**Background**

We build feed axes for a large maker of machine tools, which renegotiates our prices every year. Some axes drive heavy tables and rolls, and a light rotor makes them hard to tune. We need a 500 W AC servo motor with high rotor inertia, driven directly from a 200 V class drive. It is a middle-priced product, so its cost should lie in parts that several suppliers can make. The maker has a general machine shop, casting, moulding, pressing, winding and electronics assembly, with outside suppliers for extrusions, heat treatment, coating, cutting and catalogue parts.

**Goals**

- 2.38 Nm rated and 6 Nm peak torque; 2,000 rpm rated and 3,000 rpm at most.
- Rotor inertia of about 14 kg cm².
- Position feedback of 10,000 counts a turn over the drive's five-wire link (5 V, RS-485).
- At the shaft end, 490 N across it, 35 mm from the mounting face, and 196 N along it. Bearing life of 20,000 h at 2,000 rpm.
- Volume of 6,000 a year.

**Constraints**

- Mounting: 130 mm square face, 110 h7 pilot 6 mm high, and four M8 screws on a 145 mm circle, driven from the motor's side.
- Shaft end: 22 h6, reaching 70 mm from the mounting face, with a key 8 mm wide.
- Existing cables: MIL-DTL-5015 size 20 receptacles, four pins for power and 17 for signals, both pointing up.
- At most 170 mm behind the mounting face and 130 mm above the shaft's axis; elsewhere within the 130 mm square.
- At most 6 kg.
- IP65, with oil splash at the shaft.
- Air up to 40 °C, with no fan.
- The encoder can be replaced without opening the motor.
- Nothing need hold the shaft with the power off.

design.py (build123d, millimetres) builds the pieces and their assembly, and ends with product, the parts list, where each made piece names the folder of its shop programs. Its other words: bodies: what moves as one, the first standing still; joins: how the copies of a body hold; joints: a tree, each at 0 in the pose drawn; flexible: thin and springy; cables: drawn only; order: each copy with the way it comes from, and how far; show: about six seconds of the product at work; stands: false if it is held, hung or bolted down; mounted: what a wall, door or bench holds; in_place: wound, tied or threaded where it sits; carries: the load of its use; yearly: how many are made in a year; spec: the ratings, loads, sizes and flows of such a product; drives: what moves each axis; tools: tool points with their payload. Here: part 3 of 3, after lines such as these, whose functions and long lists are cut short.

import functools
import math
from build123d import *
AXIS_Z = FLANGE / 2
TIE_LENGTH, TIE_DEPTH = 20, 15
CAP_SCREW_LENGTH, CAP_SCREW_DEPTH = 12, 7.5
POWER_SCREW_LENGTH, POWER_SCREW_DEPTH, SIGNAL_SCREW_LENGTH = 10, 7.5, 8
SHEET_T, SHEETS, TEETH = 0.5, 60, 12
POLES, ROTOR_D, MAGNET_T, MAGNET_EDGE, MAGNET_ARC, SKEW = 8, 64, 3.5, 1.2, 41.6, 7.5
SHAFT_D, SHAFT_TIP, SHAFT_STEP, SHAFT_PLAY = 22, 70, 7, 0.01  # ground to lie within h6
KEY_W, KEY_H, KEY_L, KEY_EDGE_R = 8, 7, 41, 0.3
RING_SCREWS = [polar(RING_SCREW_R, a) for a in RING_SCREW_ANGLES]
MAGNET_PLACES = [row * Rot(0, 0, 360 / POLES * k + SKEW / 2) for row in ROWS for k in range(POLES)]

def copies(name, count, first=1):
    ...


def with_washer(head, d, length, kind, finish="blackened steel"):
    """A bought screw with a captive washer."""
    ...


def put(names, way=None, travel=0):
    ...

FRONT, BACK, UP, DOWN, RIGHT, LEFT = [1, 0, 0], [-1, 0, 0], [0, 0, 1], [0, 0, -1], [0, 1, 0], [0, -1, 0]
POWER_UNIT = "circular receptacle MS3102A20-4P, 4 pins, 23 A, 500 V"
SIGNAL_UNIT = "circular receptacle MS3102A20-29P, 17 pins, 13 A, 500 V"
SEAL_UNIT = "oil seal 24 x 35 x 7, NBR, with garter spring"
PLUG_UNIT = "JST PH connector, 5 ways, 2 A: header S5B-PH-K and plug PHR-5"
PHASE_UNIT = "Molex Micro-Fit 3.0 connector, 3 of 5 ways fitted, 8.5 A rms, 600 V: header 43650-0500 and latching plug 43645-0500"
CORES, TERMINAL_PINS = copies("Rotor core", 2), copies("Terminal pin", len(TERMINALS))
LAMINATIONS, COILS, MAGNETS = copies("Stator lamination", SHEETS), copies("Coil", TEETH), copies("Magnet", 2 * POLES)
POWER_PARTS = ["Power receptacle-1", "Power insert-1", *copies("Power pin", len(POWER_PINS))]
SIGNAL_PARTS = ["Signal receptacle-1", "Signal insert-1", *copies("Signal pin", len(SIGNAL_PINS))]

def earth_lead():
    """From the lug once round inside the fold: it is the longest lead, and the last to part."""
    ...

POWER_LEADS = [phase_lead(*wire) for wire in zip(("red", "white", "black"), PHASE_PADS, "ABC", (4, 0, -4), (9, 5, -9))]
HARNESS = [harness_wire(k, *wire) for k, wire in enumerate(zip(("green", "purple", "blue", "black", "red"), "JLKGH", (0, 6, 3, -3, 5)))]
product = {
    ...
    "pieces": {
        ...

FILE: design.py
        "Phase socket": {"bought": PHASE_UNIT, "material": "PA6-GF30 V0", "finish": "black plastic", "grams": 1.2},
        "Phase plug": {"bought": PHASE_UNIT, "material": "PA6-GF30 V0", "finish": "black plastic", "grams": 1},
        "Magnet": {"bought": "NdFeB arc magnet N38SH, R32 x R28.5 x 15, 41.6 degrees", "material": "NdFeB", "finish": "nickel", "grams": 7},
        "Magnet wrap": {"bought": "glass-fibre banding tape with epoxy, 0.2 thick", "material": "glass fibre", "finish": "#c9b873 plastic", "grams": 2},
        "Disc key": {"bought": "parallel key DIN 6885 A 8 x 7 x 14", "material": "steel C45", "finish": "steel"},
        "Core key": {"bought": "parallel key DIN 6885 A 8 x 7 x 28", "material": "steel C45", "finish": "steel"},
        "Front bearing inner": {"bought": "BEARING 6205", "grams": 35},
        "Front bearing outer": {"bought": "BEARING 6205", "grams": 93},
        "Rear bearing inner": {"bought": "BEARING 6204", "grams": 29},
        "Rear bearing outer": {"bought": "BEARING 6204", "grams": 77},
        "Encoder bearing inner": {"bought": "BEARING 6801", "grams": 2},
        "Encoder bearing outer": {"bought": "BEARING 6801", "grams": 4},
        "Wave washer": {"bought": "wave spring washer 42 x 51 x 0.6 for a 6205, free height 4, 150 N at 2", "material": "spring steel", "finish": "blackened steel", "flexible": True},
        "Circlip": {"bought": "circlip DIN 471 20 x 1.2", "material": "spring steel", "finish": "blackened steel", "flexible": True},
        "Oil seal": {"bought": SEAL_UNIT, "material": "rubber NBR", "finish": "black rubber", "grams": 6},
        "Oil seal garter": {"bought": SEAL_UNIT, "material": "spring steel", "finish": "steel", "grams": 0.5},
        "Front O-ring": {"bought": "ORING 115x2", "material": "rubber NBR"},
        "Rear O-ring": {"bought": "ORING 114x2", "material": "rubber NBR"},
        "Dowel": {"bought": "ISO2338 3x8"},
        "Detector dowel": {"bought": "ISO2338 2.5x6"},
        # Screws without a washer are set in locking compound, and the set screw in thread sealant; these films are left out
        "Front screw": {"bought": "ISO4762 M5x20", "finish": "blackened steel"},
        "Rear screw": with_washer("socket cap", 5, TIE_LENGTH, "spring"),
        "Cap screw": with_washer("pan head", 3, CAP_SCREW_LENGTH, "toothed"),
        "Retainer screw": {"bought": "ISO4762 M3x10"},
        "Ring screw": {"bought": "TAPPING 2.2x6.5"},
        "Stator set screw": {"bought": "ISO4026 M4x5", "finish": "blackened steel"},
        "Earth screw": with_washer("pan head", 4, 6, "toothed", "zinc steel"),
        "Pedestal screw": with_washer("pan head", 4, 10, "toothed", "zinc steel"),
        "Power screw": with_washer("pan head", 3, POWER_SCREW_LENGTH, "toothed"),
        "Signal screw": with_washer("pan head", 3, SIGNAL_SCREW_LENGTH, "toothed"),
        "Post screw": {"bought": "ISO7045 M3x5"},
        "Plate screw": {"bought": "ISO7045 M2.5x5"},
        "Board screw": {"bought": "ISO7045 M2.5x16"},
        "Detector screw": {"bought": "ISO7045 M2x5"},
        "Encoder bolt": with_washer("socket cap", 4, 16, "spring"),
        "Earth lug": {"bought": "crimp ring terminal M4, 1.25 mm2", "material": "copper", "finish": "tin"},
        "Power receptacle": {"bought": POWER_UNIT, "material": "aluminium", "finish": "#232325 paint", "grams": 22},
        "Power insert": {"bought": POWER_UNIT, "material": "bakelite", "finish": "black plastic", "grams": 8},
        "Power pin": {"bought": POWER_UNIT, "material": "brass", "finish": "silver", "grams": 1.2},
        "Signal receptacle": {"bought": SIGNAL_UNIT, "material": "aluminium", "finish": "#232325 paint", "grams": 22},
        "Signal insert": {"bought": SIGNAL_UNIT, "material": "bakelite", "finish": "black plastic", "grams": 7},
        "Signal pin": {"bought": SIGNAL_UNIT, "material": "brass", "finish": "gold", "grams": 0.6},
        "Code disc": {"bought": "glass encoder disc 39 x 12 x 1, 2500 lines with index and commutation tracks", "material": "glass", "finish": "clear", "grams": 3},
        "LED": {"bought": "collimated point-source infrared LED for encoders, 850 nm, 50 mA, TO-18 can with lens, beam 4 wide within 1 degree",
                "material": "steel", "finish": "clear", "grams": 0.3},
        "Detector array": {"bought": "six-channel phased photodiode array for a 39 disc of 2500 lines (iC-PT series), optoQFN32 5 x 5, 5 V, 10 mA",
                           "material": "glass", "finish": "clear", "grams": 0.1},
        "Board header": {"bought": "stacking pin header 1 x 8, pitch 1.27, 9 high, 1 A", "material": "brass", "finish": "gold", "grams": 0.3},
        "Encoder socket": {"bought": PLUG_UNIT, "material": "PA6", "finish": "white plastic", "grams": 0.4},
        "Encoder plug": {"bought": PLUG_UNIT, "material": "PA6", "finish": "white plastic", "grams": 0.3},
        "Warning label": {"bought": "self-adhesive polyester label, triangle 19", "material": "PET", "finish": "#e3df2a plastic"},
        "Rating label": {"bought": "self-adhesive polyester label 25 x 54", "material": "PET", "finish": "#c9cacc plastic"},
        "Caution label": {"bought": "self-adhesive polyester label 14 x 39", "material": "PET", "finish": "white plastic"},
    },
    "bodies": {
        "housing": ["Frame-1"],
        "rotor": ["Shaft-1", "Shaft key-1", "Disc key-1", "Inertia disc-1", "Core key-1", *CORES, *MAGNETS, "Magnet wrap-1", "Front bearing inner-1",
                  "Rear bearing inner-1", "Circlip-1", "Encoder hub-1", "Code disc-1", "Encoder bolt-1", *copies("Encoder bearing inner", 2)],
    },
    "joins": [
        # The stack is laser-welded along five of its notches. The frame, the cores and the disc are heated and shrunk on
        *[[a, b, "weld"] for a, b in zip(LAMINATIONS, LAMINATIONS[1:])],
        *[[sheet, "Frame-1", "press"] for sheet in LAMINATIONS],
        *[[pin, "Insulator-2", "press"] for pin in TERMINAL_PINS],
        *[[COILS[k // 2], pin, "solder"] for k, pin in enumerate(TERMINAL_PINS)],
        *[[pin, "Connection board-1", "solder"] for pin in [*TERMINAL_PINS, "Phase socket-1"]],
        # The magnets are bonded in their seats and wrapped before they are magnetised
        *[[magnet, CORES[k // POLES], "glue"] for k, magnet in enumerate(MAGNETS)],
        *[["Magnet wrap-1", magnet, "glue"] for magnet in MAGNETS],
        *[[piece, "Shaft-1", "press"] for piece in [*CORES, "Inertia disc-1", "Shaft key-1", "Disc key-1", "Core key-1"]],
        ["Front bearing inner-1", "Shaft-1", "press"], ["Rear bearing inner-1", "Shaft-1", "press"],
        ["Bearing liner-1", "Front bracket-1", "press"], ["Oil seal-1", "Front bracket-1", "press"],
        ["Dowel-1", "Frame-1", "press"], ["Dowel-2", "Frame-1", "press"], ["Dowel-3", "Rear bracket-1", "press"],
        *[[dowel, "Encoder housing-1", "press"] for dowel in copies("Detector dowel", 2)],
        # The encoder's bearings are bonded back to back: while the bond cures, a weight of 15 N on the front inner ring pushes it toward the hub's shoulder.
        # The disc is bonded once it is centred and its index stands in line with the hub's tongue. Keys, ribs, flat and dowels then bring
        # the commutation tracks within 1.5 degrees of the poles, and the spring plate's slots trim 4 each way
        *[[ring, "Encoder housing-1", "glue"] for ring in copies("Encoder bearing outer", 2)],
        *[[ring, "Encoder hub-1", "glue"] for ring in copies("Encoder bearing inner", 2)],
        ["Code disc-1", "Encoder hub-1", "glue"],
        ["Detector array-1", "Detector board-1", "solder"], ["Board header-1", "Detector board-1", "solder"], ["Board header-1", "Encoder board-1", "solder"],
        ["LED-1", "Encoder board-1", "solder"], ["Encoder socket-1", "Encoder board-1", "solder"],
        ["Warning label-1", "Frame-1", "glue"], ["Rating label-1", "Encoder cap-1", "glue"], ["Caution label-1", "Encoder cap-1", "glue"],
    ],
    "joints": [{"name": "shaft", "type": "hinge", "on": "housing", "moves": "rotor", "at": [0, 0, AXIS_Z], "axis": FRONT}],
    # Direct drive: 240 turns a phase in a field of 0.9 T give 0.74 N m an ampere; 3,000 rpm at most
    "drives": [{"joint": "shaft", "by": ["Coil-1", "Magnet-1"], "rated": 2.38, "peak": 6, "speed": 18000, "brake": False}],
    "tools": [{"on": "Shaft-1", "at": [SHAFT_TIP - KEY_L / 2, 0, AXIS_Z], "payload_kg": 50}],
    # Supplies, both from the drive in its cabinet, which also holds the fuses, the stop circuit and the overload protection:
    #   motor: 3 phases, 200 V class, 3.2 A rated and 11.5 A peak; pins A, B, C by 0.75 mm2 FEP leads and the phase plug to the connection board and its 12 coils
    #   earth: pin D by a like lead to the lug in the frame's bare pocket. The pedestal's bare lands are screwed into that pocket, the brackets' bare
    #   joint faces onto the frame's ends; toothed washers bond the cap and both receptacles
    #   encoder: 5 V, 0.1 A on pins H and G, RS-485 data on K and L, shield on J; five wires to the plug on the encoder board,
    #   which clamps the data lines with a TVS array and feeds the LED and, through the header, the detector array
    # There is no brake, fan or thermal sensor.
    # The shrink sleeves on the solder cups, the tie round the harness and the winding's varnish are left out
    "cables": [*POWER_LEADS, earth_lead(), *HARNESS],
    "order": [
        put("Frame-1"),
        put("Dowel-1", FRONT, 10), put("Dowel-2", BACK, 10),

        {"group": "stator", "steps": [
            put(LAMINATIONS[0]), *[put(sheet, FRONT, 5) for sheet in LAMINATIONS[1:]],
            put(copies("Slot liner", TEETH), FRONT, 35), put("Insulator-1", FRONT, 10),
            {"group": "pinned insulator", "steps": [put("Insulator-2"), put(TERMINAL_PINS, BACK, 10)]},
            put("@pinned insulator", BACK, 10),
            {"put": COILS, "in_place": "wound"},
            {"group": "ring", "steps": [put("Connection board-1"), put("Phase socket-1", BACK, 5)]},
            put("@ring", BACK, 10), put(copies("Ring screw", len(RING_SCREWS)), BACK, 10)]},
        put("@stator", FRONT, 90),
        put("Stator set screw-1", LEFT, 10),
        # The locating bearing is clamped in its bracket in the open
        {"group": "rear end", "steps": [
            put("Rear bracket-1"), put("Dowel-3", BACK, 10), put(["Rear bearing inner-1", "Rear bearing outer-1"], FRONT, 20),
            put("Bearing retainer-1", FRONT, 10), put(copies("Retainer screw", 3), FRONT, 15), put("Rear O-ring-1", FRONT, 20)]},
        put("@rear end", BACK, 25),
        put(copies("Rear screw", 4), BACK, 25),
        {"group": "rotor", "steps": [
            put("Shaft-1"), put("Disc key-1", UP, 10), put("Inertia disc-1", FRONT, 115),
            put("Core key-1", UP, 10), *[put(core, BACK, 85) for core in CORES],
            *[put(magnet, list(Plane(place).x_dir), 10) for magnet, place in zip(MAGNETS, MAGNET_PLACES)], {"put": ["Magnet wrap-1"], "in_place": "wound"},
            put(["Front bearing inner-1", "Front bearing outer-1"], FRONT, 100)]},
        # The rotor is guided in and pressed home while a sleeve through the bracket's hole backs the bearing's inner ring
        put("@rotor", FRONT, 115),
        put("Circlip-1", BACK, 25),
        {"group": "front end", "steps": [
            put("Front bracket-1"), put("Bearing liner-1", BACK, 20), put("Wave washer-1", BACK, 20), put("Front O-ring-1", BACK, 15)]},
        put("@front end", FRONT, 100),
        put(copies("Front screw", 4), FRONT, 30),
        put(["Oil seal-1", "Oil seal garter-1"], FRONT, 80),
        put("Shaft key-1", UP, 10),
        put("Pedestal gasket-1", UP, 10), put("Pedestal-1", UP, 10), put(copies("Pedestal screw", 2), UP, 45), put("Receptacle gasket-1", UP, 10),
        # The receptacle comes with its leads, lug and plug on; both go in through the pedestal's top
        put("Earth lug-1", UP, 40), put("Earth screw-1", UP, 40),
        {"put": ["Phase plug-1"], "path": [[0, 0, 26], [12, 0, 0], [0, 0, 30]]},
        put(POWER_PARTS, UP, 20), put(copies("Power screw", 4), UP, 30),
        {"group": "encoder", "steps": [
            put("Encoder housing-1"), put(copies("Detector dowel", 2), BACK, 10),
            put(["Encoder bearing inner-1", "Encoder bearing outer-1"], BACK, 20), put("Bearing spacer-1", BACK, 15),
            put(["Encoder bearing inner-2", "Encoder bearing outer-2"], BACK, 10),
            put("Spring plate-1", FRONT, 5), put(copies("Plate screw", 2), FRONT, 10),
            {"group": "detector", "steps": [put("Detector board-1"), put("Detector array-1", BACK, 5), put("Board header-1", BACK, 5)]},
            put("@detector", BACK, 10), put(copies("Detector screw", 2), BACK, 15),
            {"group": "hub", "steps": [put("Encoder hub-1"), put("Code disc-1", BACK, 10)]},
            put("@hub", BACK, 30), put("Holder ring-1", BACK, 25), put("LED-1", BACK, 10),
            {"group": "main board", "steps": [put("Encoder board-1"), put("Encoder socket-1", BACK, 5)]},
            put("@main board", BACK, 10), put(copies("Board screw", 4), BACK, 20)]},
        put("@encoder", BACK, 20),
        put("Encoder bolt-1", BACK, 30), put(copies("Post screw", 2), BACK, 35),
        {"group": "cap", "steps": [
            put("Encoder cap-1"), put("Receptacle gasket-2", UP, 10), put(SIGNAL_PARTS, UP, 20), put(copies("Signal screw", 4), UP, 30)]},
        put("Cap gasket-1", BACK, 40), put("Encoder plug-1", UP, 10), put("@cap", BACK, 45), put(copies("Cap screw", 4), BACK, 55),
        put("Warning label-1", LEFT, 5), put("Rating label-1", LEFT, 20), put("Caution label-1", DOWN, 20),
    ],
    "show": [{"move": {"shaft": 90}, "seconds": 0.7}, {"move": {"shaft": 180}, "seconds": 0.7},
             {"move": {"shaft": 1080}, "seconds": 2.4, "steady": True}, {"move": {"shaft": 0}, "seconds": 2.2}],
    "stands": False,
    "mounted": ["Front bracket-1"],
    "carries": [{"on": ["Shaft-1"], "newtons": 490}],
    "spec": {
        "size": [221, 130, 183], "grams": 5300, "volts": 200, "watts": 500, "ip": 65,
        "mates": [["Front bracket-1", "PCD 145"]],
        "loads": [{"joint": "shaft", "newton_metres": 6},
                  {"on": "Shaft-1", "newtons": 490, "way": DOWN, "at": [SHAFT_TIP / 2, 0, AXIS_Z]},
                  {"on": "Shaft-1", "newtons": 196, "way": BACK, "at": [SHAFT_TIP, 0, AXIS_Z]}],
    },
}
